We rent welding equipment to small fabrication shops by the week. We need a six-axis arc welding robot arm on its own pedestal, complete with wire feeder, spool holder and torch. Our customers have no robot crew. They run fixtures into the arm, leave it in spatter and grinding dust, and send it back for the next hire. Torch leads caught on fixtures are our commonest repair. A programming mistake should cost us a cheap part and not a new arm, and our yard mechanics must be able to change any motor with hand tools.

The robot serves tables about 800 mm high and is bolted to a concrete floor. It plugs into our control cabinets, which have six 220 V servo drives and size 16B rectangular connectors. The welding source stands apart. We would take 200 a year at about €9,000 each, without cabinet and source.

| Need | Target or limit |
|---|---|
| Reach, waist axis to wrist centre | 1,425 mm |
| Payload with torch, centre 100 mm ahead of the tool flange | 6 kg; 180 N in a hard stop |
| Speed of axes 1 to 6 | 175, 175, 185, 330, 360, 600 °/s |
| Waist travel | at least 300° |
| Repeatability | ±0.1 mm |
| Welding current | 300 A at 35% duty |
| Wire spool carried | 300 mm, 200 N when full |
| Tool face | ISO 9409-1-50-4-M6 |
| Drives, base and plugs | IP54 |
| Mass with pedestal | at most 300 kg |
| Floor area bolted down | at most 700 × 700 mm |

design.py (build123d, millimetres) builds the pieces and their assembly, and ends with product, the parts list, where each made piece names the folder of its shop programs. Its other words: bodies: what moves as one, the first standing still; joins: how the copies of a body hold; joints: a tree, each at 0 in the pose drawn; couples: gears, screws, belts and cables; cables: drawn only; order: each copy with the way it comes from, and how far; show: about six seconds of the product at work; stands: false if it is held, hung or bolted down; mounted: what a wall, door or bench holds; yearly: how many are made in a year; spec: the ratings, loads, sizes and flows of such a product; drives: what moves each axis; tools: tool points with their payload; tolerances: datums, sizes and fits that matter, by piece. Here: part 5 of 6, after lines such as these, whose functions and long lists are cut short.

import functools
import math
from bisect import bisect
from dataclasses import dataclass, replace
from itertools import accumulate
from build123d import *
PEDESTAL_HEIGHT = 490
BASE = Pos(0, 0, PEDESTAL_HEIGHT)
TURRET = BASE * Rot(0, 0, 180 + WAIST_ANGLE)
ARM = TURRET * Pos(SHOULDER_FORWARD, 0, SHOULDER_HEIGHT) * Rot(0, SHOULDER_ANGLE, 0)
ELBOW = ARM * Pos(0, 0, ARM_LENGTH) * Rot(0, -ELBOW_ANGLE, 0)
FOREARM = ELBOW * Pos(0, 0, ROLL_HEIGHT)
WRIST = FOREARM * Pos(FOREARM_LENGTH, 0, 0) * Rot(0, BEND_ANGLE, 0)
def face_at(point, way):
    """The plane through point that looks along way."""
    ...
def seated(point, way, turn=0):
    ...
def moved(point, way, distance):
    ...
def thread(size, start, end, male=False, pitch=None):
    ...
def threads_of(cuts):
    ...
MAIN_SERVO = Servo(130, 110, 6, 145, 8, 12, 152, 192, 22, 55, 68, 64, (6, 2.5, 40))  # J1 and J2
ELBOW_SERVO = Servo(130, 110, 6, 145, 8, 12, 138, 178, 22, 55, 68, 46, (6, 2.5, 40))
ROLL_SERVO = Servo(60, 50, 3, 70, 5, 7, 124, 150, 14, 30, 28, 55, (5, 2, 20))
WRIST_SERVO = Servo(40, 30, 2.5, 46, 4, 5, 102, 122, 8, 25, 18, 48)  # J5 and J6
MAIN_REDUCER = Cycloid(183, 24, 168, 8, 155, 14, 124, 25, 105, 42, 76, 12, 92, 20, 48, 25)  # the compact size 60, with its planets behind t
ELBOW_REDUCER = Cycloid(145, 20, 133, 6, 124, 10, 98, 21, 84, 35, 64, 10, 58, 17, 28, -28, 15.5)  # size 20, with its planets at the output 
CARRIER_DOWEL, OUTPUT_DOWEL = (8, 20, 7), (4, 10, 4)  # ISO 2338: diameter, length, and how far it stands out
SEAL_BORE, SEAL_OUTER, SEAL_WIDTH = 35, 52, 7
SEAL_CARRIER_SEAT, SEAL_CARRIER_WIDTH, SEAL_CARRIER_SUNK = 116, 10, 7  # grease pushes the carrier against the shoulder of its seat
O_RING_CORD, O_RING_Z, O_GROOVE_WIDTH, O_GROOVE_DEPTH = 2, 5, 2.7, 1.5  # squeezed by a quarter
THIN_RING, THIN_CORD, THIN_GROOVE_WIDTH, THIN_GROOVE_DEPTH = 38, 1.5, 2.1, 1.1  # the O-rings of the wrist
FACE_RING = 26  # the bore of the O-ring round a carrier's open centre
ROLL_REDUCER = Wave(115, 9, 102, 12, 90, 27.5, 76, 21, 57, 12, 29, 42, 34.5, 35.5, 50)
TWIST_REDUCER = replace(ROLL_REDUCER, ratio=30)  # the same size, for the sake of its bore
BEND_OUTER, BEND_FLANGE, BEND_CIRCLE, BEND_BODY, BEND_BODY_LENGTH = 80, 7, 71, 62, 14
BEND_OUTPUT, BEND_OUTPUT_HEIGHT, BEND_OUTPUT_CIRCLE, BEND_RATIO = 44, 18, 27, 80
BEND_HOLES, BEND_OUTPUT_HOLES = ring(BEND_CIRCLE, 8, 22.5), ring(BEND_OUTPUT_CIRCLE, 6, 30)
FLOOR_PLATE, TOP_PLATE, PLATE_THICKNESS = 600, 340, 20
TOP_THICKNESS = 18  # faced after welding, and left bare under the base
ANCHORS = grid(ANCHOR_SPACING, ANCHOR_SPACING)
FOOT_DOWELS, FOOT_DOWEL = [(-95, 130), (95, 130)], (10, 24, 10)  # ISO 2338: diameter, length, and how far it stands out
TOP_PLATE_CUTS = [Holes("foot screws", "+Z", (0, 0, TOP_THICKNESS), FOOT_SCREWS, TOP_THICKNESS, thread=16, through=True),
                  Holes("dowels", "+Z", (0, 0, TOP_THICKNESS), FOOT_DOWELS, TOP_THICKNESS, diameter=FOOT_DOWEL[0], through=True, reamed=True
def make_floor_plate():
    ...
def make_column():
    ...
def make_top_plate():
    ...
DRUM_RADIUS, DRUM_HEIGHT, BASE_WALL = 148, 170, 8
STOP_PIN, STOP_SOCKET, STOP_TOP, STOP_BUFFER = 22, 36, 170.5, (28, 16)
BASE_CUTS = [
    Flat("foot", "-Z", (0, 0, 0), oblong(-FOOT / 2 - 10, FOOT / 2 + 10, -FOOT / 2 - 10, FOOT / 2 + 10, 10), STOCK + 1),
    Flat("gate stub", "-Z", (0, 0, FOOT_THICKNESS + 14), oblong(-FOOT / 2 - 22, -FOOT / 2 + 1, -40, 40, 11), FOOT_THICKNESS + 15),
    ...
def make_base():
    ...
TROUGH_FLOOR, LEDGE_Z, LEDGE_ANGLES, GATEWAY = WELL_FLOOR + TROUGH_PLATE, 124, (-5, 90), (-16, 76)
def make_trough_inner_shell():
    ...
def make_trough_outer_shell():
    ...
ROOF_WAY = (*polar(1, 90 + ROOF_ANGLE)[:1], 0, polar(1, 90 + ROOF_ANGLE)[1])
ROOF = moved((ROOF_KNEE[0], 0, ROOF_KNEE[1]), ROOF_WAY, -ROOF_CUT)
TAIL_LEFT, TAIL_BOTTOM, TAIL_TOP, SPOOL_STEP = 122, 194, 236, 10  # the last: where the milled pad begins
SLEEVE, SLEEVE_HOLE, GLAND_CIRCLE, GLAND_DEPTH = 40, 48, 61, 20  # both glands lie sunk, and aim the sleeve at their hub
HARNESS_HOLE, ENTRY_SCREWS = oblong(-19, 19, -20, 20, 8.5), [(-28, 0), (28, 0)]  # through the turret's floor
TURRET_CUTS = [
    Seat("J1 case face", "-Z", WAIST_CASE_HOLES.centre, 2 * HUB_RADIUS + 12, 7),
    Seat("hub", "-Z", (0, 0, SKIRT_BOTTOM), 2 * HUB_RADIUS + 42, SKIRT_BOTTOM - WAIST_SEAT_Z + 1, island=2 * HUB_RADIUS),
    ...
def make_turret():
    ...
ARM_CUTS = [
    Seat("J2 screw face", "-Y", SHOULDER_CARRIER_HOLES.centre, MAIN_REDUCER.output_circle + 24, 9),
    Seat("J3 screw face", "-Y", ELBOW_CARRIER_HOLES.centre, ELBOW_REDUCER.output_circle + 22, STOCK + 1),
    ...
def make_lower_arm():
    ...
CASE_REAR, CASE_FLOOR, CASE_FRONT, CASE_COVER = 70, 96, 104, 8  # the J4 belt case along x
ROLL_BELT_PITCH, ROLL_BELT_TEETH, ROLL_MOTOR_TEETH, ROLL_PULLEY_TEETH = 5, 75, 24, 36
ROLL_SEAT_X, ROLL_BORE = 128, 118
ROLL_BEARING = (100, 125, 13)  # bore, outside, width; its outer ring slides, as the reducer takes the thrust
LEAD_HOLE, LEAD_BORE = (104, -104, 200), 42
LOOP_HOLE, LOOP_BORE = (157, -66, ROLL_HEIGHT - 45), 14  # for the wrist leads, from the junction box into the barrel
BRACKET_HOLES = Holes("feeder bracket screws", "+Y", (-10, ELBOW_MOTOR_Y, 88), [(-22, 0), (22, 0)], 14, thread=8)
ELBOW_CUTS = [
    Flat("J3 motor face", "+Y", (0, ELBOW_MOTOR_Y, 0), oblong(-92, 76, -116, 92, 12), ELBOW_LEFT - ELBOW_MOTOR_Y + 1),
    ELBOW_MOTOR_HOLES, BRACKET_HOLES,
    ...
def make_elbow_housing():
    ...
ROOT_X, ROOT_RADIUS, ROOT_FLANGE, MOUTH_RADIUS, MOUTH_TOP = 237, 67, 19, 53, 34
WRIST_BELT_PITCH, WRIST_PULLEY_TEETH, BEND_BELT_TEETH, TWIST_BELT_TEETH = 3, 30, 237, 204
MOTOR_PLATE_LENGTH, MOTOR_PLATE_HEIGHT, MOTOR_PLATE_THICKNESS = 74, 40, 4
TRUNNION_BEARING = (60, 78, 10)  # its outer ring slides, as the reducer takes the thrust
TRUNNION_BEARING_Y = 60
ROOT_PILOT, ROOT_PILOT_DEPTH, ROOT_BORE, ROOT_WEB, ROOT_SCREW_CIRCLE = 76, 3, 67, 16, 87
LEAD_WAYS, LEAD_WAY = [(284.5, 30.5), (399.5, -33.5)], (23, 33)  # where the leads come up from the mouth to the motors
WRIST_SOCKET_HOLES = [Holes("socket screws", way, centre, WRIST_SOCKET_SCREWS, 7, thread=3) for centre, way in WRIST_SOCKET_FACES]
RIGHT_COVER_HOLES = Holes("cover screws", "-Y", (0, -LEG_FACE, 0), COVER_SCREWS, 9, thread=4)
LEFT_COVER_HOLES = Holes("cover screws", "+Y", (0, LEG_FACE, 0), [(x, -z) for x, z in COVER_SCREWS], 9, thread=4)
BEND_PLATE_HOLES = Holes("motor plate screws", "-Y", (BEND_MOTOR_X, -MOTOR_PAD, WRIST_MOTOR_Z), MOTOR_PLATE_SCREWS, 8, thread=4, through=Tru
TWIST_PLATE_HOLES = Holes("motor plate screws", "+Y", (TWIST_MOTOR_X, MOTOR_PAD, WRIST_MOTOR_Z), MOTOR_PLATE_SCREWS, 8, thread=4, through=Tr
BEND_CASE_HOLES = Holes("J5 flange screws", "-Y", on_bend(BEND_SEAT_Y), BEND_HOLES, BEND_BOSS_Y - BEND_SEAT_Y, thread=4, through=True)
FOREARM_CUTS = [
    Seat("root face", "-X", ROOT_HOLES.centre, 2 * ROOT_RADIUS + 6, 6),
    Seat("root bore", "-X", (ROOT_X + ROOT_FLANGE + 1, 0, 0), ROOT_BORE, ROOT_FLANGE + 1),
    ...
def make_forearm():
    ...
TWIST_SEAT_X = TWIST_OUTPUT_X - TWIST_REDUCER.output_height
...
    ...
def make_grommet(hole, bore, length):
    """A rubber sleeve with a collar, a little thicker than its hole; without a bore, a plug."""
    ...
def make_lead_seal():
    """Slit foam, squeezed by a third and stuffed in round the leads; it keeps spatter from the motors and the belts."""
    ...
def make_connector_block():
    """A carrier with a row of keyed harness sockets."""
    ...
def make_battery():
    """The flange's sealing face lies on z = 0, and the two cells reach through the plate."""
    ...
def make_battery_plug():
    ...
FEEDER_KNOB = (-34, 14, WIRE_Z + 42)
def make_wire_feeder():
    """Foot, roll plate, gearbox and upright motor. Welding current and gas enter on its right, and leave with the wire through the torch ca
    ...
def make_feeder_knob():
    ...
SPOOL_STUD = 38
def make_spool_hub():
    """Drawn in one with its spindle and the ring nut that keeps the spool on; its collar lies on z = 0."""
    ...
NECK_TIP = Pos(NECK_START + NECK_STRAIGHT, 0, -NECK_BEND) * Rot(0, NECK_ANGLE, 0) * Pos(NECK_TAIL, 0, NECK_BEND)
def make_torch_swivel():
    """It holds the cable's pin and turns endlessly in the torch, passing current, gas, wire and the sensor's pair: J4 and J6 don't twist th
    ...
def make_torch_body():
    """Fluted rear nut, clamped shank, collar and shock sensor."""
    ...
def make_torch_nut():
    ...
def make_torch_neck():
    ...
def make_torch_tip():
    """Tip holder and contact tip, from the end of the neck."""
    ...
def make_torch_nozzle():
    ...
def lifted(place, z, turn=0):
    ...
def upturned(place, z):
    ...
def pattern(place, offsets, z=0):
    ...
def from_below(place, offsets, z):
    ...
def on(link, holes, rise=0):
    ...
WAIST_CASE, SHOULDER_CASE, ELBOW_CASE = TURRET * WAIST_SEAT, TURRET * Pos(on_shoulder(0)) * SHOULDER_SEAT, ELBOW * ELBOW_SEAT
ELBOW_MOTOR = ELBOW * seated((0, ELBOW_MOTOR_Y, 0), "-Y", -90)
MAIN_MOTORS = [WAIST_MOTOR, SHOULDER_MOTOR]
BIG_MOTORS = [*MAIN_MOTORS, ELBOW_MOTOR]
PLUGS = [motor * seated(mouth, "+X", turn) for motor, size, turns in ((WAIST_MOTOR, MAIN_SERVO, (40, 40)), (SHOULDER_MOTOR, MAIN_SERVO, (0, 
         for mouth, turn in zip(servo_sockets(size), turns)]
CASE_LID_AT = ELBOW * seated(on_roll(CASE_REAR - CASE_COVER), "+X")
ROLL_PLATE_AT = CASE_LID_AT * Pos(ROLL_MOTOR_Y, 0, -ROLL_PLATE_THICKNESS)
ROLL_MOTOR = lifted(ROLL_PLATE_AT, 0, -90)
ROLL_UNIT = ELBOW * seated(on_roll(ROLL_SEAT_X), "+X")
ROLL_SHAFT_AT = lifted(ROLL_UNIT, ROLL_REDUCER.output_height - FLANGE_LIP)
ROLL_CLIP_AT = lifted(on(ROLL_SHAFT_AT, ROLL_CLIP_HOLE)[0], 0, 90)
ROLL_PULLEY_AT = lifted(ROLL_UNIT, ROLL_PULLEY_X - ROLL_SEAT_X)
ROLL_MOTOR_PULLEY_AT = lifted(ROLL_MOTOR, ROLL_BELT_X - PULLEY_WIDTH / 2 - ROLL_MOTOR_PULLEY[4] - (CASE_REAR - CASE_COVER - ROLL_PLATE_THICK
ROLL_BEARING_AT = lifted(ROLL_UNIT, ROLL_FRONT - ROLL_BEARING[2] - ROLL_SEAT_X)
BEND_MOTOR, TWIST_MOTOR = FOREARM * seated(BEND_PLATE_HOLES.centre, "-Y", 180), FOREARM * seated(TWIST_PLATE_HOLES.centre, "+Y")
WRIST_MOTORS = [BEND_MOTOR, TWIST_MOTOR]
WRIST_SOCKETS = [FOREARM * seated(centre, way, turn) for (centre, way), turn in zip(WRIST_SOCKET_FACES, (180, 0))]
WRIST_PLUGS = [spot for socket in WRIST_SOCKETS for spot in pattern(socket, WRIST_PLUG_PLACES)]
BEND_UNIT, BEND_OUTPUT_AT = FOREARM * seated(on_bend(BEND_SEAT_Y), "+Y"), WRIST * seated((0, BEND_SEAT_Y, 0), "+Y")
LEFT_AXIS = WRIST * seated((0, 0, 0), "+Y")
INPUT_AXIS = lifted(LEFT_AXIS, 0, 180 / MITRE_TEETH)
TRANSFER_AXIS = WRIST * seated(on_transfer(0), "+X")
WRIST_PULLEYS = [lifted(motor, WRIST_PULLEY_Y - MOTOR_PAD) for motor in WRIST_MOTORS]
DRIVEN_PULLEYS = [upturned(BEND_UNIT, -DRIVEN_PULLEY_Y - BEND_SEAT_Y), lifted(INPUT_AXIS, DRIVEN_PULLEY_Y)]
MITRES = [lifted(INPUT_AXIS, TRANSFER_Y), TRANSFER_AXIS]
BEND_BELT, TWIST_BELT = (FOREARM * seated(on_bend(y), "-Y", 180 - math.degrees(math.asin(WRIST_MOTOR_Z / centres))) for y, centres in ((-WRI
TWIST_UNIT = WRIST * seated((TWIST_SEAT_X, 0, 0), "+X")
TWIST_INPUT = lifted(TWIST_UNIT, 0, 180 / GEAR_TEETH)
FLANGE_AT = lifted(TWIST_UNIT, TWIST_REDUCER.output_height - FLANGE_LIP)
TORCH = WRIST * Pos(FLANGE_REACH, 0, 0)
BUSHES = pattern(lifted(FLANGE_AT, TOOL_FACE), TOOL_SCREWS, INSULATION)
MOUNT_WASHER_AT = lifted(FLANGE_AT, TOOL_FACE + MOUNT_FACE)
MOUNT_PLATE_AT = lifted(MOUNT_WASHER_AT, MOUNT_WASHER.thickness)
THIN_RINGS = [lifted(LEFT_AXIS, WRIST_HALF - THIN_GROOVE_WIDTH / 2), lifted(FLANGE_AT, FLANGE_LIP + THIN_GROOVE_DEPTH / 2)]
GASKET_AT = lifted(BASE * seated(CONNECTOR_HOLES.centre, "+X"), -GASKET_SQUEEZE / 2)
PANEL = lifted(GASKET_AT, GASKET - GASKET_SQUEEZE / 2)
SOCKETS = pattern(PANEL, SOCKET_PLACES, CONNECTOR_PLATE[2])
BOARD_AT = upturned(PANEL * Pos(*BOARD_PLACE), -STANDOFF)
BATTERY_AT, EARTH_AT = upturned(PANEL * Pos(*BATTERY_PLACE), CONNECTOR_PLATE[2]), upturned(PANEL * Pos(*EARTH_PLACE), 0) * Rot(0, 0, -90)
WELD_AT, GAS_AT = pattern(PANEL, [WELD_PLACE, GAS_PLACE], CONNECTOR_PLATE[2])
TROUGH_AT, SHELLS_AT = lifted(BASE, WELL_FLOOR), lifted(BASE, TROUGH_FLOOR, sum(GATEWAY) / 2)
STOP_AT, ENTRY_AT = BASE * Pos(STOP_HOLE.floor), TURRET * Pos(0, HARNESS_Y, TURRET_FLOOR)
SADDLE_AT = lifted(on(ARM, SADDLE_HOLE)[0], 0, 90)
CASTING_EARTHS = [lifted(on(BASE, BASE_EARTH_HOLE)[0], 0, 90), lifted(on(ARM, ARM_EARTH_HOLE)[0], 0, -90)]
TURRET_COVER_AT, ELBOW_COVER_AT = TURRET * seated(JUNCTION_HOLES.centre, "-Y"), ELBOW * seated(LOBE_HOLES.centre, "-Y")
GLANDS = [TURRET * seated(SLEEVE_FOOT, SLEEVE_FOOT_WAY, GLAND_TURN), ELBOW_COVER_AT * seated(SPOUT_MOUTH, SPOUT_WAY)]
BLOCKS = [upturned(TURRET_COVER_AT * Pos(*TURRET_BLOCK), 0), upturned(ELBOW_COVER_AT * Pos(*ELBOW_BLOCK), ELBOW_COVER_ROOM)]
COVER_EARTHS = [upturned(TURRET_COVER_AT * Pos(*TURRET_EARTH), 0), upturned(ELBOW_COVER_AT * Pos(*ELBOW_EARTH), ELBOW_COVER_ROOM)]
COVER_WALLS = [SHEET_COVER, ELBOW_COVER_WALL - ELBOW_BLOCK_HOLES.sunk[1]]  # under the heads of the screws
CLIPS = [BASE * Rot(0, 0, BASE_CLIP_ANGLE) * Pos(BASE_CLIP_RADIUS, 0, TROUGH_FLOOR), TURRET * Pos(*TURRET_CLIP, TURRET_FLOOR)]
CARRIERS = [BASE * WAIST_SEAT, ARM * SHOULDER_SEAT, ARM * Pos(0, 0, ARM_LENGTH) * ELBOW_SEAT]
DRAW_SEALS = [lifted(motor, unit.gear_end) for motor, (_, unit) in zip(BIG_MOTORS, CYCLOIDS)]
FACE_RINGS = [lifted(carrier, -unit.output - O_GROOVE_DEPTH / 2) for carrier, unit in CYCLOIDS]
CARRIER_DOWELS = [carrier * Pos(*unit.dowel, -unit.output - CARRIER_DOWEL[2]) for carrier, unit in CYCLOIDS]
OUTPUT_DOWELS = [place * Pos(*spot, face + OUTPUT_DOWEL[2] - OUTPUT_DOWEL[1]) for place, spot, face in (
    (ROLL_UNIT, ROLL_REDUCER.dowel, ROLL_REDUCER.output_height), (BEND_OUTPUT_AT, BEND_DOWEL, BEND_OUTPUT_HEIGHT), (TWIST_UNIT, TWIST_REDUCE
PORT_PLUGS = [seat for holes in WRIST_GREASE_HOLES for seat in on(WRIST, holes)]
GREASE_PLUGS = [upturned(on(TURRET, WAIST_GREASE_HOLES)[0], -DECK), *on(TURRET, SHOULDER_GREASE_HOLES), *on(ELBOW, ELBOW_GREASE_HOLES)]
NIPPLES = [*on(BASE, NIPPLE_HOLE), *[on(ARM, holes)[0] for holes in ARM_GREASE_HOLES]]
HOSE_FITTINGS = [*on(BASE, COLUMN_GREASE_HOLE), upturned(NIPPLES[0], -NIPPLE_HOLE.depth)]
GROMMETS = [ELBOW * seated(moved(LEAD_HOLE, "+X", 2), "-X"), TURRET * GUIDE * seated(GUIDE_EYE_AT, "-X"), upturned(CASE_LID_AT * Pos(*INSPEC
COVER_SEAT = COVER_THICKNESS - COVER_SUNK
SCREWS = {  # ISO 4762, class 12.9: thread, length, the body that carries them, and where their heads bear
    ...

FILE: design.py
    "Elbow cover screw": (4, 16, "elbow", on(ELBOW_COVER_AT, ELBOW_COVER_HOLES)),
    "Elbow block screw": (4, 8, "elbow", from_below(BLOCKS[1], BLOCK_SCREWS, -COVER_WALLS[1])),
    "Elbow earth screw": (4, 8, "elbow", [upturned(COVER_EARTHS[1], -COVER_WALLS[1])]),
    "Elbow gland screw": (4, 12, "elbow", on(ELBOW_COVER_AT, SPOUT_HOLES, GLAND_FLANGE)),
    "Feeder bracket screw with thread lock": (8, 16, "elbow", on(ELBOW, BRACKET_HOLES, BRACKET_THICKNESS)),
    "Feeder screw": (6, 12, "elbow", from_below(ELBOW, FEEDER_SCREWS, SHELF_Z - BRACKET_THICKNESS)),
    "J4 pulley screw": (3, 20, "J4 input", from_below(ROLL_PULLEY_AT, ROLL_REDUCER.input_holes, ROLL_PULLEY.inside[0][1])),
    "J4 output screw": (4, 16, "forearm", on(ROLL_SHAFT_AT, ROLL_OUTPUT_HOLES)),
    "Roll clip screw": (6, 8, "forearm", [lifted(ROLL_CLIP_AT, CLIP_TAB)]),
    "Roll shaft screw": (6, 30, "forearm", on(ROLL_SHAFT_AT, ROLL_SHAFT_HOLES, ROOT_WEB)),
    "Wrist socket screw": (3, 8, "forearm", [seat for holes in WRIST_SOCKET_HOLES for seat in on(FOREARM, holes, SOCKET_EAR)]),
    "J5 flange screw": (4, 16, "forearm", on(FOREARM, BEND_CASE_HOLES, BEND_FLANGE)),
    "J5 motor screw": (4, 10, "forearm", from_below(BEND_MOTOR, WRIST_SERVO.holes, -WRIST_SERVO.flange)),
    "J6 motor screw": (4, 10, "forearm", from_below(TWIST_MOTOR, WRIST_SERVO.holes, -WRIST_SERVO.flange)),
    "J5 plate screw with thread lock": (4, 10, "forearm", on(FOREARM, BEND_PLATE_HOLES, MOTOR_PLATE_THICKNESS)),
    "J6 plate screw with thread lock": (4, 10, "forearm", on(FOREARM, TWIST_PLATE_HOLES, MOTOR_PLATE_THICKNESS)),
    "Right cover screw": (4, 12, "forearm", on(FOREARM, RIGHT_COVER_HOLES, COVER_SEAT)),
    "Left cover screw": (4, 12, "forearm", on(FOREARM, LEFT_COVER_HOLES, COVER_SEAT)),
    "J5 output screw": (5, 16, "wrist", on(WRIST, CHEEK_HOLES)),
    "Trunnion screw": (4, 16, "wrist", on(lifted(LEFT_AXIS, TRUNNION_PILOT_Y), TRUNNION_SCREW_HOLES)),
    "J6 flange screw": (4, 16, "wrist", on(WRIST, TWIST_CASE_HOLES, TWIST_REDUCER.flange)),
    "Wrist cover screw": (4, 20, "wrist", on(TWIST_UNIT, WRIST_COVER_HOLES)),
    "Transfer shaft screw": (3, 8, "J6 transfer", [upturned(TRANSFER_AXIS, REAR_BEARING_X - END_WASHER[2])]),
    "J6 gear screw": (3, 12, "J6 input", from_below(TWIST_INPUT, TWIST_REDUCER.input_holes, GEAR_X - TWIST_SEAT_X)),
    "J6 output screw": (4, 10, "flange", on(FLANGE_AT, TWIST_OUTPUT_HOLES)),
    "Torch mount screw": (6, 30, "flange", pattern(MOUNT_PLATE_AT, TOOL_SCREWS, MOUNT_PLATE.thickness)),
    "Torch cap screw": (5, 35, "flange", on(TORCH, GUARD_HOLES)),
    "Draw screw": (DRAW_SCREW, 30, None, [lifted(seal, DRAW_SEAL[2]) for seal in DRAW_SEALS[:2]]),
    "Elbow draw screw": (DRAW_SCREW, 45, "J3 rotor", [lifted(DRAW_SEALS[2], DRAW_SEAL[2])]),
    "Grease plug": (6, 10, None, GREASE_PLUGS),
}
SET_SCREWS = [place * seated((flat + SET_SCREW[1], 0, z), "+X") for place, flat, z in (
    (ROLL_MOTOR_PULLEY_AT, ROLL_SERVO.shaft / 2 + ROLL_SERVO.key[1], set_screw_height(ROLL_MOTOR_PULLEY[4])),
    *[(pulley, SHAFT_FLAT, set_screw_height(hub)) for pair in zip(WRIST_PULLEYS, DRIVEN_PULLEYS) for pulley, hub in zip(pair, (WRIST_PULLEY_HUB, 0))], *[(mitre, SHAFT_FLAT, MITRE_SCREW) for mitre in MITRES])]
INPUT_BEARINGS = [lifted(LEFT_AXIS, y) for y in INPUT_BEARING_Y]


def screws(name):
    size, length, _, places = SCREWS[name]
    return [place * make_cap_screw(size, length) for place in places]


def copies_of(piece, places):
    return [place * piece for place in places]


if __name__ == "__main__":
    assembly = Compound(children=[
        Location() * make_floor_plate(),  # Floor plate-1
        Pos(0, 0, PLATE_THICKNESS) * make_column(),  # Column-1
        Pos(0, 0, PEDESTAL_HEIGHT - TOP_THICKNESS) * make_top_plate(),  # Top plate-1
        *copies_of(make_pin(*FOOT_DOWEL[:2]), pattern(BASE, FOOT_DOWELS, FOOT_DOWEL[2] - FOOT_DOWEL[1])),  # Foot dowel
        *copies_of(make_pin(16, ANCHOR_STUD), pattern(Location(), ANCHORS)),  # Anchor stud
        *copies_of(make_ring(17, 30, 3), pattern(Location(), ANCHORS, PLATE_THICKNESS)),  # Anchor washer
        *copies_of(make_nut(16, 24, 14.8), pattern(Location(), ANCHORS, PLATE_THICKNESS + 3)),  # Anchor nut
        BASE * make_base(),  # Base-1
        STOP_AT * make_stop_pin(),  # Stop pin-1
        lifted(STOP_AT, STOP.length - 1 - STOP_BUFFER[1]) * make_ring(STOP_PIN - 0.8, *STOP_BUFFER),  # Stop buffer-1
        TROUGH_AT * make_trough_floor(),  # Trough floor-1
        SHELLS_AT * make_trough_inner_shell(),  # Trough inner shell-1
        SHELLS_AT * make_trough_outer_shell(),  # Trough outer shell-1
        lifted(BASE, LEDGE_Z) * make_trough_ledge(),  # Trough ledge-1
        lifted(BASE, DRUM_HEIGHT) * make_ring(*FELT),  # Waist felt-1
        CLIPS[0] * make_clip(HARNESS_CLIP),  # Harness clip-1
        GASKET_AT * make_panel_gasket(),  # Panel gasket-1
        PANEL * make_connector_plate(),  # Connector plate-1
        SOCKETS[0] * make_trunk_socket(),  # Trunk socket-1
        lifted(SOCKETS[0], SOCKET_BODY) * make_trunk_plug(),  # Trunk plug-1
        SOCKETS[1] * make_trunk_socket(),  # Signal socket-1
        lifted(SOCKETS[1], SOCKET_BODY) * make_trunk_plug(),  # Signal plug-1
        WELD_AT * make_welding_socket(),  # Welding socket-1
        lifted(WELD_AT, WELD_FLANGE) * make_welding_plug(),  # Welding plug-1
        upturned(WELD_AT, -CONNECTOR_PLATE[2]) * make_nut(WELD_THREAD, 30, 6),  # Welding socket nut-1
        GAS_AT * make_gas_coupling(),  # Gas coupling-1
        upturned(GAS_AT, -CONNECTOR_PLATE[2]) * make_nut(GAS_THREAD, 19, 5),  # Gas coupling nut-1
        *copies_of(make_standoff(), pattern(BOARD_AT, BOARD_SCREWS, -STANDOFF)),  # Standoff
        *copies_of(make_ring_terminal(), [EARTH_AT, *COVER_EARTHS, *CASTING_EARTHS]),  # Earth terminal
        *copies_of(make_nut(4, 7, 3.2), [lifted(earth, 1) for earth in COVER_EARTHS]),  # Earth nut
        BOARD_AT * make_battery_board(),  # Battery board-1
        BATTERY_AT * make_battery(),  # Encoder battery-1
        BATTERY_AT * make_battery_plug(),  # Battery plug-1
        TURRET * make_turret(),  # Turret-1
        *copies_of(make_cycloid_case(MAIN_REDUCER), [WAIST_CASE, SHOULDER_CASE]),  # Main reducer case
        *copies_of(make_cycloid_carrier(MAIN_REDUCER), CARRIERS[:2]),  # Main reducer carrier
        *copies_of(make_input_gear(MAIN_REDUCER), MAIN_MOTORS),  # Main reducer input gear
        *copies_of(make_o_ring(MAIN_REDUCER.spigot - 2 * O_GROOVE_DEPTH), [lifted(case, O_RING_Z) for case in (WAIST_CASE, SHOULDER_CASE)]),  # Main reducer O-ring
        *copies_of(make_servo_case(MAIN_SERVO), MAIN_MOTORS),  # Main motor case
        *copies_of(make_servo_stator(MAIN_SERVO), MAIN_MOTORS),  # Main motor stator
        *copies_of(make_servo_rotor(MAIN_SERVO), MAIN_MOTORS),  # Main motor rotor
        *copies_of(make_servo_brake(MAIN_SERVO), MAIN_MOTORS),  # Main motor brake
        *copies_of(make_servo_encoder(MAIN_SERVO), MAIN_MOTORS),  # Main motor encoder
        *copies_of(make_servo_plug(), PLUGS),  # Motor plug
        *copies_of(make_seal_carrier(), [lifted(motor, SEAL_CARRIER_SUNK) for motor in BIG_MOTORS]),  # Seal carrier
        *copies_of(make_shaft_seal(SEAL_BORE, SEAL_OUTER, SEAL_WIDTH), [upturned(motor, SEAL_CARRIER_SUNK + SEAL_CARRIER.inside[0][1]) for motor in BIG_MOTORS]),  # Shaft seal
        *copies_of(make_o_ring(CARRIER_RING), [lifted(motor, SEAL_CARRIER_SUNK + O_GROOVE_WIDTH / 2) for motor in BIG_MOTORS]),  # Seal carrier O-ring
        *copies_of(make_o_ring(FACE_RING), FACE_RINGS),  # Carrier O-ring
        *copies_of(make_ring(*DRAW_SEAL), DRAW_SEALS),  # Sealing washer
        *copies_of(make_pin(*CARRIER_DOWEL[:2]), CARRIER_DOWELS),  # Carrier dowel
        ENTRY_AT * make_cable_entry(),  # Cable entry-1
        CLIPS[1] * make_clip(LEAD_CLIP),  # Lead clip-1
        *copies_of(make_grease_nipple(), NIPPLES),  # Grease nipple
        *copies_of(make_hose_fitting(), HOSE_FITTINGS),  # Hose fitting
        TURRET_COVER_AT * make_turret_side_cover(),  # Turret side cover-1
        TURRET * seated(ROOF, ROOF_WAY) * make_turret_top_cover(),  # Turret top cover-1
        *copies_of(make_connector_block(), BLOCKS),  # Connector block
        TURRET * Pos(0, 0, TAIL_TOP) * make_spool_foot(),  # Spool foot-1
        TURRET * SPOOL_POST * make_spool_post(),  # Spool post-1
        lifted(SPINDLE, -POST_SECTION[1]) * make_spool_bush(),  # Spool bush-1
        SPINDLE * make_spool_hub(),  # Spool hub-1
        upturned(SPINDLE, -POST_SECTION[1]) * make_ring(10.5, 20, 2),  # Spool washer-1
        upturned(SPINDLE, -POST_SECTION[1] - 2) * make_nut(10, 16, 8.4),  # Spool nut with thread lock-1
        TURRET * GUIDE * make_guide_arm(),  # Guide arm-1
        *copies_of(make_sleeve_gland(), GLANDS),  # Sleeve gland

        GROMMETS[0] * make_grommet(LEAD_BORE, LEAD_BORE - 6, 12),  # Lead grommet-1
        GROMMETS[1] * make_grommet(GUIDE_EYE, 8, GUIDE_THICKNESS + 2),  # Guide grommet-1
        GROMMETS[2] * make_grommet(INSPECTION_HOLE, 0, CASE_COVER),  # Inspection plug-1
        ARM * make_lower_arm(),  # Lower arm-1
        SADDLE_AT * make_tie_saddle(),  # Tie saddle-1
        *copies_of(make_cable_tie(), [SADDLE_AT * Pos(x, 0, 0) for x in TIE_PLACES]),  # Cable tie
        ELBOW * make_elbow_housing(),  # Elbow housing-1
        ELBOW_CASE * make_cycloid_case(ELBOW_REDUCER),  # Elbow reducer case-1
        CARRIERS[2] * make_cycloid_carrier(ELBOW_REDUCER),  # Elbow reducer carrier-1
        ELBOW_MOTOR * make_input_gear(ELBOW_REDUCER),  # Elbow reducer input gear-1
        lifted(ELBOW_CASE, O_RING_Z) * make_o_ring(ELBOW_REDUCER.spigot - 2 * O_GROOVE_DEPTH),  # Elbow reducer O-ring-1
        ELBOW_MOTOR * make_servo_case(ELBOW_SERVO),  # Elbow motor case-1
        ELBOW_MOTOR * make_servo_stator(ELBOW_SERVO),  # Elbow motor stator-1
        ELBOW_MOTOR * make_servo_rotor(ELBOW_SERVO),  # Elbow motor rotor-1
        ELBOW_MOTOR * make_servo_brake(ELBOW_SERVO),  # Elbow motor brake-1
        ELBOW_MOTOR * make_servo_encoder(ELBOW_SERVO),  # Elbow motor encoder-1
        ELBOW_COVER_AT * make_elbow_cover(),  # Elbow cover-1
        CASE_LID_AT * make_belt_case_cover(),  # Belt case cover-1
        ROLL_PLATE_AT * make_roll_motor_plate(),  # Roll motor plate-1
        ROLL_MOTOR * make_servo_case(ROLL_SERVO),  # Roll motor case-1
        ROLL_MOTOR * make_servo_stator(ROLL_SERVO),  # Roll motor stator-1
        ROLL_MOTOR * make_servo_rotor(ROLL_SERVO),  # Roll motor rotor-1
        ROLL_MOTOR * make_servo_brake(ROLL_SERVO),  # Roll motor brake-1
        ROLL_MOTOR * make_servo_encoder(ROLL_SERVO),  # Roll motor encoder-1
        ROLL_MOTOR_PULLEY_AT * make_pulley(*ROLL_MOTOR_PULLEY),  # Roll motor pulley-1
        lifted(ROLL_UNIT, ROLL_BELT_X - ROLL_SEAT_X) * make_belt(ROLL_BELT_PITCH, ROLL_BELT_TEETH, ROLL_PULLEY_TEETH, ROLL_MOTOR_TEETH),  # Roll belt-1
        ROLL_PULLEY_AT * make_roll_pulley(),  # Roll pulley-1
        ROLL_UNIT * make_wave_housing(ROLL_REDUCER),  # Roll reducer housing-1
        ROLL_UNIT * make_wave_input(ROLL_REDUCER),  # Roll reducer input-1
        ROLL_UNIT * make_wave_output(ROLL_REDUCER),  # Roll reducer output-1
        ROLL_SHAFT_AT * make_roll_shaft(),  # Roll shaft-1
        lifted(ROLL_UNIT, LOOP_REAR - REAR_RING.length - ROLL_SEAT_X) * make_rear_loop_ring(),  # Rear loop ring-1
        lifted(ROLL_UNIT, LOOP_FRONT - ROLL_SEAT_X) * make_front_loop_ring(),  # Front loop ring-1
        ROLL_CLIP_AT * make_clip(ROLL_CLIP),  # Roll clip-1
        GROMMETS[3] * make_grommet(LOOP_BORE, ROLL_CLIP, 12),  # Loop grommet-1
        *copies_of(make_pin(*OUTPUT_DOWEL[:2]), OUTPUT_DOWELS),  # Output dowel
        lifted(ROLL_UNIT, ROLL_LINER_X - ROLL_SEAT_X) * make_roll_liner(),  # Roll liner-1
        ROLL_BEARING_AT * make_outer_ring(*ROLL_BEARING),  # Roll bearing outer ring-1
        ROLL_BEARING_AT * make_inner_ring(*ROLL_BEARING),  # Roll bearing inner ring-1
        ELBOW * make_feeder_bracket(),  # Feeder bracket-1
        ELBOW * make_wire_feeder(),  # Wire feeder-1
        ELBOW * Pos(FEEDER_KNOB) * make_feeder_knob(),  # Feeder knob-1
        FOREARM * make_forearm(),  # Forearm-1
        FOREARM * seated(RIGHT_COVER_HOLES.centre, "-Y") * make_right_leg_cover(),  # Right leg cover-1
        FOREARM * seated(LEFT_COVER_HOLES.centre, "+Y") * make_left_leg_cover(),  # Left leg cover-1
        *copies_of(make_wrist_motor_plate(), WRIST_MOTORS),  # Wrist motor plate
        *copies_of(make_servo_case(WRIST_SERVO), WRIST_MOTORS),  # Wrist motor case
        *copies_of(make_servo_stator(WRIST_SERVO), WRIST_MOTORS),  # Wrist motor stator
        *copies_of(make_servo_rotor(WRIST_SERVO), WRIST_MOTORS),  # Wrist motor rotor
        *copies_of(make_servo_brake(WRIST_SERVO), WRIST_MOTORS),  # Wrist motor brake
        *copies_of(make_servo_encoder(WRIST_SERVO), WRIST_MOTORS),  # Wrist motor encoder
        *copies_of(make_pulley(*WRIST_PULLEY), WRIST_PULLEYS),  # Wrist pulley
        *copies_of(make_pulley(*DRIVEN_PULLEY), DRIVEN_PULLEYS),  # Driven pulley
        *copies_of(make_set_screw(*SET_SCREW), SET_SCREWS),  # Set screw
        *copies_of(make_wrist_socket(), WRIST_SOCKETS),  # Wrist socket
        *copies_of(make_wrist_plug(), WRIST_PLUGS),  # Wrist plug
        *copies_of(make_lead_seal(), [FOREARM * Pos(x, y, MOUTH_TOP - 4) for x, y in LEAD_WAYS]),  # Lead seal
        BEND_BELT * make_belt(WRIST_BELT_PITCH, BEND_BELT_TEETH, WRIST_PULLEY_TEETH, WRIST_PULLEY_TEETH),  # Bend belt-1
        TWIST_BELT * make_belt(WRIST_BELT_PITCH, TWIST_BELT_TEETH, WRIST_PULLEY_TEETH, WRIST_PULLEY_TEETH),  # Twist belt-1
        BEND_UNIT * make_bend_housing(),  # Bend reducer housing-1
        BEND_UNIT * make_bend_input(),  # Bend reducer input-1
        BEND_OUTPUT_AT * make_bend_output(),  # Bend reducer output-1
        WRIST * make_wrist_body(),  # Wrist body-1
        lifted(LEFT_AXIS, END_CAP_Y) * make_end_cap(CROSS_BORE),  # End cap-1
        lifted(TRANSFER_AXIS, REAR_FACE_X) * make_end_cap(REAR_BEARING[1]),  # Rear cap-1
        *copies_of(make_set_screw(*PORT_PLUG), PORT_PLUGS),  # Port plug
        lifted(FLANGE_AT, LINER_SEAL_Z) * make_shaft_seal(*LINER_SEAL),  # Liner seal-1
        lifted(LEFT_AXIS, INPUT_SEAL_Y) * make_shaft_seal(*INPUT_SEAL),  # Input seal-1
        *copies_of(make_o_ring(THIN_RING, THIN_CORD), THIN_RINGS),  # Wrist O-ring
        lifted(LEFT_AXIS, TRUNNION_PILOT_Y) * make_trunnion(),  # Trunnion-1
        lifted(LEFT_AXIS, TRUNNION_BEARING_Y) * make_outer_ring(*TRUNNION_BEARING),  # Trunnion bearing outer ring-1
        lifted(LEFT_AXIS, TRUNNION_BEARING_Y) * make_inner_ring(*TRUNNION_BEARING),  # Trunnion bearing inner ring-1
        lifted(INPUT_AXIS, INPUT_SHAFT_Y) * make_input_shaft(),  # Input shaft-1
        *copies_of(make_outer_ring(*INPUT_BEARING), INPUT_BEARINGS),  # Input bearing outer ring
        *copies_of(make_inner_ring(*INPUT_BEARING), INPUT_BEARINGS),  # Input bearing inner ring
        *copies_of(make_mitre_gear(), MITRES),  # Mitre gear
        lifted(TRANSFER_AXIS, TRANSFER_X) * make_transfer_shaft(),  # Transfer shaft-1
        lifted(TRANSFER_AXIS, FRONT_BEARING_X) * make_outer_ring(*FRONT_BEARING),  # Front bearing outer ring-1
        lifted(TRANSFER_AXIS, FRONT_BEARING_X) * make_inner_ring(*FRONT_BEARING),  # Front bearing inner ring-1
        lifted(TRANSFER_AXIS, REAR_BEARING_X) * make_outer_ring(*REAR_BEARING),  # Rear bearing outer ring-1
        lifted(TRANSFER_AXIS, REAR_BEARING_X) * make_inner_ring(*REAR_BEARING),  # Rear bearing inner ring-1
        lifted(TRANSFER_AXIS, REAR_BEARING_X + REAR_BEARING[2]) * make_ring(*SHIM),  # Shim-1
        upturned(TRANSFER_AXIS, REAR_BEARING_X) * make_ring(*END_WASHER),  # End washer-1
        lifted(TWIST_INPUT, GEAR_X - TWIST_SEAT_X) * make_twist_gear(),  # Twist gear-1
        TWIST_UNIT * make_wave_housing(TWIST_REDUCER),  # Twist reducer housing-1
        TWIST_INPUT * make_wave_input(TWIST_REDUCER),  # Twist reducer input-1
        TWIST_UNIT * make_wave_output(TWIST_REDUCER),  # Twist reducer output-1
        TWIST_UNIT * make_wrist_cover(),  # Wrist cover-1
        FLANGE_AT * make_tool_flange(),  # Tool flange-1
        lifted(TWIST_UNIT, TWIST_LINER_X - TWIST_SEAT_X) * make_twist_liner(),  # Twist liner-1
        FLANGE_AT * Pos(*TOOL_DOWEL, TOOL_FACE - 10) * make_pin(TOOL_PIN, 20),  # Tool dowel-1
        lifted(FLANGE_AT, TOOL_FACE - TOOL_PILOT) * make_insulating_flange(),  # Insulating flange-1
        *copies_of(make_ring(*BUSH), BUSHES),  # Insulating bush
        MOUNT_WASHER_AT * make_insulating_washer(),  # Insulating washer-1
        MOUNT_PLATE_AT * make_clamp_plate(),  # Clamp plate-1
        TORCH * make_torch_mount(),  # Torch mount-1
        TORCH * make_torch_cap(),  # Torch cap-1
        TORCH * make_torch_guard(),  # Torch guard-1
        TORCH * make_torch_swivel(),  # Torch swivel-1
        TORCH * make_torch_body(),  # Torch body-1
        TORCH * make_torch_nut(),  # Torch nut-1
        TORCH * make_torch_neck(),  # Torch neck-1
        TORCH * NECK_TIP * make_torch_tip(),  # Torch tip-1
        TORCH * NECK_TIP * make_torch_nozzle(),  # Torch nozzle-1
        *screws("Foot screw"),  # Foot screw
        *screws("Connector plate screw"),  # Connector plate screw
        *screws("Socket screw"),  # Socket screw
        *screws("Earth screw"),  # Earth screw
        *screws("Base earth screw"),  # Base earth screw
        *screws("Trough screw"),  # Trough screw
        *screws("Harness clip screw"),  # Harness clip screw
        *screws("Board screw"),  # Board screw
        *screws("Battery screw"),  # Battery screw
        *screws("J1 carrier screw"),  # J1 carrier screw
        *screws("J1 case screw"),  # J1 case screw
        *screws("J1 motor screw"),  # J1 motor screw
        *screws("J2 case screw"),  # J2 case screw
        *screws("J2 motor screw"),  # J2 motor screw
        *screws("Turret side cover screw"),  # Turret side cover screw
        *screws("Turret top cover screw"),  # Turret top cover screw
        *screws("Turret block screw"),  # Turret block screw
        *screws("Turret earth screw"),  # Turret earth screw
        *screws("Lead clip screw"),  # Lead clip screw
        *screws("Cable entry screw"),  # Cable entry screw
        *screws("Turret gland screw"),  # Turret gland screw
        *screws("Spool foot screw with thread lock"),  # Spool foot screw with thread lock
        *screws("J2 carrier screw"),  # J2 carrier screw
        *screws("J3 carrier screw"),  # J3 carrier screw
        *screws("Saddle screw"),  # Saddle screw
        *screws("Arm earth screw"),  # Arm earth screw
        *screws("J3 case screw"),  # J3 case screw
        *screws("J3 motor screw"),  # J3 motor screw
        *screws("J4 flange screw"),  # J4 flange screw
        *screws("Belt case screw"),  # Belt case screw
        *screws("J4 motor screw"),  # J4 motor screw
        *screws("J4 plate screw with thread lock"),  # J4 plate screw with thread lock
        *screws("Elbow cover screw"),  # Elbow cover screw
        *screws("Elbow block screw"),  # Elbow block screw
        *screws("Elbow earth screw"),  # Elbow earth screw
        *screws("Elbow gland screw"),  # Elbow gland screw
        *screws("Feeder bracket screw with thread lock"),  # Feeder bracket screw with thread lock
        *screws("Feeder screw"),  # Feeder screw
        *screws("J4 pulley screw"),  # J4 pulley screw
        *screws("J4 output screw"),  # J4 output screw
        *screws("Roll clip screw"),  # Roll clip screw
        *screws("Roll shaft screw"),  # Roll shaft screw
        *screws("Wrist socket screw"),  # Wrist socket screw
        *screws("J5 flange screw"),  # J5 flange screw
        *screws("J5 motor screw"),  # J5 motor screw
        *screws("J6 motor screw"),  # J6 motor screw
        *screws("J5 plate screw with thread lock"),  # J5 plate screw with thread lock
        *screws("J6 plate screw with thread lock"),  # J6 plate screw with thread lock
        *screws("Right cover screw"),  # Right cover screw
        *screws("Left cover screw"),  # Left cover screw
        *screws("J5 output screw"),  # J5 output screw
        *screws("Trunnion screw"),  # Trunnion screw
        *screws("J6 flange screw"),  # J6 flange screw
        *screws("Wrist cover screw"),  # Wrist cover screw
        *screws("Transfer shaft screw"),  # Transfer shaft screw
        *screws("J6 gear screw"),  # J6 gear screw
        *screws("J6 output screw"),  # J6 output screw
        *screws("Torch mount screw"),  # Torch mount screw
        *screws("Torch cap screw"),  # Torch cap screw
        *screws("Draw screw"),  # Draw screw
        *screws("Elbow draw screw"),  # Elbow draw screw
        *screws("Grease plug"),  # Grease plug
    ])

# ---------------------------------------------------------------- Product
BLUE, LAMINATE = "#0f5c9c paint", "#c4c0ae plastic"


def every(*names):
    return [f"{name}-{k + 1}" for name in names for k in range(len(SCREWS[name][3]))]


def numbered(name, *numbers):
    return [f"{name}-{k}" for k in numbers]


def firsts(*names):
    return [f"{name}-1" for name in names]


def at(place, point=(0, 0, 0)):
    return list((place * Pos(point)).position)


def toward(place, way="+Z"):
    return list((place * Pos(face_at((0, 0, 0), way).z_dir)).position - place.position)


def made(name, material, finish, cuts=(), **more):
    return {name: {"folder": name.lower().replace(" ", "_"), "material": material, "finish": finish, **({"threads": threads_of(cuts)} if threads_of(cuts) else {}), **more}}


def bought(what, material, finish, grams, threads=(), **more):
    return {"bought": what, "material": material, "finish": finish, "grams": grams, **({"threads": list(threads)} if threads else {}), **more}


def tapped_down(size, offsets, z, depth):
    return [thread(size, (u, v, z), (u, v, z - depth)) for u, v in offsets]


def servo_pieces(name, size, what, grams):
    what = f"AC servo motor {what}, 17 bit absolute encoder"
    end = tapped_down(DRAW_SCREW, [(0, 0)], size.shaft_length, 16) if size.square > 100 else ()
    sockets = [thread(SOCKET_DIAMETER, mouth, moved(mouth, "-X", SOCKET_THREAD), male=True, pitch=1.5) for mouth in servo_sockets(size) if end]
    case, stator, rotor, brake, encoder = grams
    return {f"{name} motor case": bought(what, "aluminium", "black paint", case, sockets), f"{name} motor stator": bought(what, "electrical steel and copper", "copper", stator),
            f"{name} motor rotor": bought(what, "steel", "steel", rotor, end), f"{name} motor brake": bought(what, "steel", "zinc steel", brake),
            f"{name} motor encoder": bought(what, "plastic", "green plastic", encoder)}


def cycloid_pieces(name, unit, what, finish, grams):
    what = f"two-stage cycloidal reducer {what}, {unit.ratio} to 1, with main bearings and output seal"
    return {f"{name} reducer case": bought(what, "bearing steel", finish, round(0.4 * grams)),
            f"{name} reducer carrier": bought(what, "bearing steel", "steel", round(0.57 * grams), tapped_down(unit.output_screw, unit.output_holes, -unit.output, -2 * unit.output_screw)),
            f"{name} reducer input gear": bought(what, "case-hardened steel", "ground steel", 260),
            f"{name} reducer O-ring": {"bought": f"ORING {unit.spigot - 2 * O_GROOVE_DEPTH:g}x{O_RING_CORD}"}}


def wave_pieces(name, unit, size, torque, grams, finish="steel"):
    what = f"strain wave reducer, hollow unit {size}, {unit.ratio} to 1, {torque} N m, bore {unit.bore}"
    return {f"{name} reducer housing": bought(what, "steel", finish, round(0.63 * grams)),
            f"{name} reducer output": bought(what, "steel", "ground steel", round(0.29 * grams), tapped_down(4, unit.output_holes, unit.output_height, WAVE_THREAD + 2)),
            f"{name} reducer input": bought(what, "steel", "ground steel", round(0.08 * grams), tapped_down(3, unit.input_holes, -unit.input_depth, 1.4 - WAVE_THREAD))}


def bearing_pieces(name, what, grams=None):
    sizes = [bought(what, "bearing steel", "ground steel", round(share * grams)) if grams else {"bought": what} for share in (0.6, 0.4)]
    return dict(zip((f"{name} bearing outer ring", f"{name} bearing inner ring"), sizes))


def pulley_piece(size, grams):
    pitch, teeth, motor, hub, length = size
    bore, start, z = motor.shaft, motor.shaft / 2 + (motor.key[1] + 0.3 if motor.key else 0), set_screw_height(length)
    return bought(f"{'short-hub' if hub else 'single-flange'} toothed pulley, HTD {pitch}M, {teeth} teeth, bore {bore}{', keyway' * bool(motor.key)}, M3 set screw", "aluminium 6061", "aluminium", grams,
                  [thread(SET_SCREW[0], (start, 0, z), (hub / 2 or pulley_radius(pitch, teeth), 0, z))])


def belt_piece(pitch, teeth, grams):
    return bought(f"timing belt HTD {pitch}M, {pitch} mm pitch, {BELT_WIDTH} wide, endless, {pitch * teeth} long, {teeth} teeth", "rubber", "black rubber", grams, flexible=True)


IRON, CAST_ALUMINIUM, STEEL, ALUMINIUM = "ductile iron", "aluminium A356", "mild steel S235", "aluminium 6061-T6"
BEND_NAME = f"strain wave reducer, flat unit 17, {BEND_RATIO} to 1, 17 N m, input shaft 8"
TRUNK_NAME, SIGNAL_NAME = (f"heavy-duty connector, size 16B, {insert}, and earth, keyed: latched bulkhead socket and hood" for insert in ("500 V, 8 poles of 40 A and 20 of 16 A", "250 V, 72 poles of 10 A"))
WELD_NAME, WRIST_PLUG_NAME = "welding cable connector 35 to 70 mm2, 400 A: insulated panel socket M25x1.5 and bayonet plug", "motor connector 300 V 7 A: socket with two keyed and latched plugs"
FEEDER_NAME, TORCH_NAME = "four-roll wire feeder 24 V 80 W, with encoder, gas valve and insulated foot", "robot MIG torch 350 A, air-cooled, with shock sensor and endless swivel"
BATTERY_NAME = "encoder battery pack 3.6 V 5.4 Ah, two primary lithium cells in a sealed panel holder, with fuse, keyed and latched plug and 200 mm lead"
PAINTED_SCREWS = ("Foot screw", "J2 case screw", "Spool foot screw with thread lock", "Turret block screw", "Turret earth screw", "Elbow block screw", "Elbow earth screw")
TROUGH_PARTS = ("Trough floor", "Trough inner shell", "Trough outer shell", "Trough ledge")
PIECES = {
    **made("Floor plate", STEEL, BLUE), **made("Column", STEEL, BLUE), **made("Top plate", STEEL, BLUE, TOP_PLATE_CUTS),
    **made("Base", IRON, BLUE, BASE_CUTS), **made("Turret", IRON, BLUE, TURRET_CUTS), **made("Lower arm", IRON, BLUE, ARM_CUTS),
    **made("Elbow housing", CAST_ALUMINIUM, BLUE, ELBOW_CUTS), **made("Forearm", CAST_ALUMINIUM, BLUE, FOREARM_CUTS), **made("Wrist body", CAST_ALUMINIUM, BLUE, WRIST_CUTS),
    **made("Stop pin", STEEL, "zinc steel"), **{name: piece for part in TROUGH_PARTS for name, piece in made(part, "stainless steel 304", "steel").items()},
    **made("Connector plate", STEEL, "zinc steel", CONNECTOR.cuts), **made("Battery board", "FR4", "green plastic"),
    **made("Panel gasket", "rubber EPDM", "black rubber"), **made("Insulating flange", "phenolic laminate", LAMINATE),
    **made("Insulating washer", "phenolic laminate", LAMINATE), **made("Clamp plate", STEEL, "blackened steel"),
    **made("Turret side cover", STEEL, BLUE), **made("Turret top cover", STEEL, BLUE), **made("Elbow cover", CAST_ALUMINIUM, BLUE, ELBOW_COVER_CUTS), **made("Belt case cover", ALUMINIUM, BLUE, CASE_LID.cuts),
    **made("Right leg cover", ALUMINIUM, BLUE), **made("Left leg cover", ALUMINIUM, BLUE), **made("Wrist cover", ALUMINIUM, BLUE),
    **made("Roll motor plate", STEEL, "blackened steel", ROLL_PLATE.cuts), **made("Wrist motor plate", STEEL, "blackened steel", WRIST_PLATE.cuts),
    **made("Seal carrier", ALUMINIUM, "aluminium"), **made("Roll shaft", "steel C45", "steel", ROLL_SHAFT.cuts), **made("Roll pulley", ALUMINIUM, "aluminium"),
    **made("Rear loop ring", ALUMINIUM, "aluminium"), **made("Front loop ring", ALUMINIUM, "aluminium"), **made("Roll liner", "acetal (POM)", "white plastic"), **made("Twist liner", "steel C45", "steel"),
    **made("Trunnion", "steel C45", "steel"), **made("Input shaft", "steel C45", "steel"),

    **made("Transfer shaft", "alloy steel 42CrMo4", "steel", TRANSFER_SHAFT.cuts), **made("Twist gear", "alloy steel 42CrMo4", "steel"), **made("Tool flange", "alloy steel 42CrMo4", "steel", FLANGE.cuts),
    **made("Torch mount", ALUMINIUM, "aluminium", MOUNT_CUTS), **made("Torch cap", ALUMINIUM, "aluminium"), **made("Torch guard", STEEL, "blackened steel"),
    **made("Feeder bracket", STEEL, "black paint"), **made("Spool foot", STEEL, BLUE), **made("Spool post", STEEL, BLUE), **made("Spool bush", STEEL, BLUE), **made("Guide arm", STEEL, BLUE),
    **servo_pieces("Main", MAIN_SERVO, "130 frame, 220 V 1.8 kW, 5.7 N m, 17.2 N m peak, 4,500 rpm, 24 V brake 12 N m", (2500, 3300, 2200, 1300, 60)),
    **servo_pieces("Elbow", ELBOW_SERVO, "130 frame, 220 V 1 kW, 3.2 N m, 9.5 N m peak, 4,500 rpm, 24 V brake 8 N m", (2300, 2500, 1750, 1400, 60)),
    **servo_pieces("Roll", ROLL_SERVO, "60 frame, 220 V 400 W, 1.27 N m, 3.8 N m peak, 5,000 rpm, 24 V brake 1.5 N m", (440, 590, 390, 270, 12)),
    **servo_pieces("Wrist", WRIST_SERVO, "40 frame, 220 V 150 W, 0.48 N m, 1.43 N m peak, 6,000 rpm, 24 V brake 0.48 N m", (190, 215, 135, 110, 5)),
    **cycloid_pieces("Main", MAIN_REDUCER, "compact size 60, 600 N m, 1,500 N m peak", BLUE, 8900), **cycloid_pieces("Elbow", ELBOW_REDUCER, "size 20, 167 N m", "steel", 4700),
    **wave_pieces("Roll", ROLL_REDUCER, 25, 39, 2100), **wave_pieces("Twist", TWIST_REDUCER, 25, 27, 2100, BLUE),
    "Bend reducer housing": bought(BEND_NAME, "steel", "steel", 390), "Bend reducer input": bought(BEND_NAME, "steel", "ground steel", 50),
    "Bend reducer output": bought(BEND_NAME, "steel", "ground steel", 160, tapped_down(5, BEND_OUTPUT_HOLES, BEND_OUTPUT_HEIGHT, WAVE_THREAD + 2)),
    **bearing_pieces("Roll", "thin section bearing 100 x 125 x 13, radial, sealed, 18.3 kN", 306), **bearing_pieces("Trunnion", "thin section bearing 60 x 78 x 10, radial, sealed, 11.4 kN", 103),
    **bearing_pieces("Input", "BEARING 608"), **bearing_pieces("Front", "BEARING 6901"), **bearing_pieces("Rear", "BEARING 686"),  # the front one is open, and lets the grease through
    "Roll motor pulley": pulley_piece(ROLL_MOTOR_PULLEY, 42), "Wrist pulley": pulley_piece(WRIST_PULLEY, 24), "Driven pulley": pulley_piece(DRIVEN_PULLEY, 19),
    "Roll belt": belt_piece(ROLL_BELT_PITCH, ROLL_BELT_TEETH, 14), "Bend belt": belt_piece(WRIST_BELT_PITCH, BEND_BELT_TEETH, 14), "Twist belt": belt_piece(WRIST_BELT_PITCH, TWIST_BELT_TEETH, 12),
    "Mitre gear": bought(f"mitre gear, module {MODULE}, {MITRE_TEETH} teeth, hardened, bore 8", "steel", "blackened steel", 16, [thread(SET_SCREW[0], (INPUT_BEARING[0] / 2, 0, MITRE_SCREW), (MITRE_HUB / 2, 0, MITRE_SCREW))]),
    "Shaft seal": bought("rotary shaft seal 35 x 52 x 7, type A, nbr", "rubber", "black rubber", 18), "End cap": bought(f"sealing end cap {CROSS_BORE} x {END_CAP}, nbr on steel", "rubber", "black rubber", 7),
    "Liner seal": bought("rotary shaft seal 28 x 35 x 4, nbr", "rubber", "black rubber", 3), "Input seal": bought("rotary shaft seal 8 x 16 x 4, fkm", "rubber", "black rubber", 1),
    "Sealing washer": bought("bonded sealing washer M6, 6.7 x 10 x 1, nitrile lip", "zinc steel", "zinc steel", 0.3),
    "Rear cap": bought(f"sealing end cap {REAR_BEARING[1]} x {END_CAP}, nbr on steel", "rubber", "black rubber", 1),
    "Wrist O-ring": {"bought": f"ORING {THIN_RING}x{THIN_CORD}"}, "Port plug": {"bought": "ISO4026 M6x6"},
    **{name: {"bought": f"ISO2338 {size[0]}x{size[1]}"} for name, size in (("Foot dowel", FOOT_DOWEL), ("Carrier dowel", CARRIER_DOWEL), ("Output dowel", OUTPUT_DOWEL))},
    "Stop buffer": bought(f"polyurethane buffer ring {STOP_BUFFER[0]} x {STOP_BUFFER[1]}, stretched on a {STOP_PIN} mm pin, 92 Shore A", "TPU", "black rubber", 5),
    "Grease nipple": bought("cone-head lubricating nipple M6", "zinc steel", "zinc steel", 3, [thread(6, (0, 0, -5.5), (0, 0, 0), male=True)]),
    "Hose fitting": bought(f"push-in fitting M6 for {GREASE_HOSE} mm tube, straight, 10 bar", "brass", "nickel", 8, [thread(6, (0, 0, -5), (0, 0, 0), male=True)]),
    "Set screw": {"bought": "ISO4026 M3x4"}, "End washer": bought("large washer M3, 8 x 1", "zinc steel", "zinc steel", 0.3),
    "Tool dowel": bought("insulating dowel pin 6 x 20, glass-epoxy", "FR4", "green plastic", 1), "Insulating bush": bought("insulating sleeve for M6, 8 x 6.2 x 9.5, glass-epoxy", "FR4", "green plastic", 0.4),
    "Anchor stud": bought("floor anchor M16, the end above the floor", "zinc steel", "zinc steel", 80, [thread(16, (0, 0, 0), (0, 0, ANCHOR_STUD), male=True)]),
    "Anchor washer": {"bought": "ISO7089 M16"}, "Anchor nut": {"bought": "ISO4032 M16"},
    "Welding socket": bought(WELD_NAME, "brass and bakelite", "black plastic", 95, [thread(WELD_THREAD, (0, 0, 0), (0, 0, -WELD_BODY), male=True, pitch=1.5)]),
    "Welding plug": bought(WELD_NAME, "brass and rubber", "black rubber", 90),
    "Welding socket nut": bought("lock nut M25x1.5", "PA6", "black plastic", 3, [thread(WELD_THREAD, (0, 0, 0), (0, 0, 6), pitch=1.5)]),
    "Gas coupling": bought("bulkhead push-in union M14x1 for 8 mm hose, with sealing ring", "brass", "nickel", 34, [thread(GAS_THREAD, (0, 0, 0), (0, 0, -GAS_BODY), male=True, pitch=1)]),
    "Gas coupling nut": bought("lock nut M14x1", "brass", "nickel", 6, [thread(GAS_THREAD, (0, 0, 0), (0, 0, 5), pitch=1)]),
    "Cable entry": bought("split cable entry frame with twelve cable grips and gasket, IP54", "PA6", "black plastic", 70, tapped_down(4, ENTRY_SCREWS, 0, -ENTRY_THREAD)),
    "Sleeve gland": bought(f"flanged gland with cable grip and bell mouth, for a {SLEEVE} mm sleeve", "PA6", "black plastic", 22),
    "Tie saddle": bought("screw-on saddle for two cable ties", "PA6", "black plastic", 2), "Cable tie": bought(f"cable tie {TIE_WIDTH} x 200", "PA6", "black plastic", 1, flexible=True),
    "Seal carrier O-ring": {"bought": f"ORING {CARRIER_RING:g}x{O_RING_CORD}"}, "Carrier O-ring": {"bought": f"ORING {FACE_RING}x{O_RING_CORD}"},
    "Waist felt": bought("self-adhesive felt strip 5 x 2.5, oiled, laid in a ring", "felt", "dark grey felt", 4), "Shim": bought("shim ring 6 x 8 x 0.3", "spring steel", "steel", 0.05),
    **{name: bought(f"rubber-lined cable clip DIN 3016, {size} x {CLIP_WIDTH}", "zinc steel", "zinc steel", grams) for name, size, grams in (("Harness clip", HARNESS_CLIP, 25), ("Lead clip", LEAD_CLIP, 15), ("Roll clip", ROLL_CLIP, 10))},
    "Standoff": bought("hexagon standoff M3 x 8, male and female", "brass", "brass", 1.3, [thread(3, (0, 0, 0), (0, 0, -CONNECTOR_PLATE[2]), male=True), *tapped_down(3, [(0, 0)], STANDOFF, 6)]),
    "Trunk socket": bought(TRUNK_NAME, "aluminium", "#b4b4ac paint", 330), "Trunk plug": bought(TRUNK_NAME, "aluminium", "#a3a398 paint", 420),
    "Signal socket": bought(SIGNAL_NAME, "aluminium", "#b4b4ac paint", 330), "Signal plug": bought(SIGNAL_NAME, "aluminium", "#a3a398 paint", 420),
    "Wrist socket": bought(WRIST_PLUG_NAME, "PA6", "white plastic", 5), "Wrist plug": bought(WRIST_PLUG_NAME, "PA6", "black plastic", 1),
    "Motor plug": bought("angled circular plug, keyed, 500 V 25 A", "aluminium", "black paint", 120, [thread(SOCKET_DIAMETER, (0, 0, 0), (0, 0, -SOCKET_THREAD), pitch=1.5)]),
    "Lead grommet": bought(f"rubber sleeve grommet {LEAD_BORE} x {LEAD_BORE - 6}", "rubber", "black rubber", 8), "Guide grommet": bought("rubber sleeve grommet 12 x 8", "rubber", "black rubber", 1),
    "Loop grommet": bought(f"slit rubber cable grip {LOOP_BORE} x {ROLL_CLIP}", "rubber", "black rubber", 2),
    "Inspection plug": bought(f"rubber blanking plug {INSPECTION_HOLE}", "rubber", "black rubber", 3), "Lead seal": bought("slit cable seal of flame-retardant foam", "foam", "dark grey felt", 1),
    "Earth terminal": bought("crimped earth lug M4, toothed, 2.5 mm2", "copper", "tin", 1.5), "Earth nut": {"bought": "ISO4032 M4"},
    "Connector block": bought("harness connector block, three sealed and keyed sockets, 600 V 30 A, brass inserts", "PA6", "white plastic", 60, tapped_down(4, BLOCK_SCREWS, 0, -7.5)),
    "Encoder battery": bought(BATTERY_NAME, "plastic", "black plastic", 60), "Battery plug": bought(BATTERY_NAME, "PA6", "white plastic", 2),
    "Wire feeder": bought(FEEDER_NAME, "aluminium and steel", "#34373a paint", 3100, tapped_down(6, FEEDER_SCREWS, SHELF_Z, -10) + tapped_down(6, [FEEDER_KNOB[:2]], FEEDER_KNOB[2], 8.5)),
    "Spool hub": bought("spool hub 50 mm with brake and ring nut, for a 300 mm spool of 200 N, spindle M10", "PA6", "black plastic", 450, [thread(10, (0, 0, -POST_SECTION[1]), (0, 0, -SPOOL_STUD), male=True)]),
    "Spool washer": {"bought": "ISO7089 M10"}, "Spool nut with thread lock": {"bought": "ISO4032 M10"},
    "Feeder knob": bought("pressure knob M6 of the wire feeder", "plastic", "black plastic", 14, [thread(6, (0, 0, 0), (0, 0, -7), male=True)]),
    "Torch swivel": bought(TORCH_NAME, "brass", "brass", 40), "Torch body": bought(TORCH_NAME, "plastic and brass", "black plastic", 850),
    "Torch nut": bought(TORCH_NAME, "brass", "brass", 70), "Torch neck": bought(TORCH_NAME, "copper", "black rubber", 130),
    "Torch tip": bought(TORCH_NAME, "copper", "copper", 70), "Torch nozzle": bought(TORCH_NAME, "copper", "chrome", 60),
    **{name: {"bought": f"ISO4762 M{size}x{length}", "finish": BLUE if name in PAINTED_SCREWS else "blackened steel"} for name, (size, length, _, _) in SCREWS.items()},
}


def motor_parts(name, number=1, rotor=False):
    return [f"{name} motor {part}-{number}" for part in ("case", "stator", "brake", "encoder", "rotor")[: 4 + rotor]]


def rings(name, number=1):
    return [f"{name} bearing {part} ring-{number}" for part in ("outer", "inner")]


FEEDER_PARTS = firsts("Wire feeder", "Feeder knob")
TORCH_PARTS = firsts("Torch body", "Torch nut", "Torch neck", "Torch tip", "Torch nozzle")
PARTS_OF = {
    "base": firsts("Floor plate", "Base"),
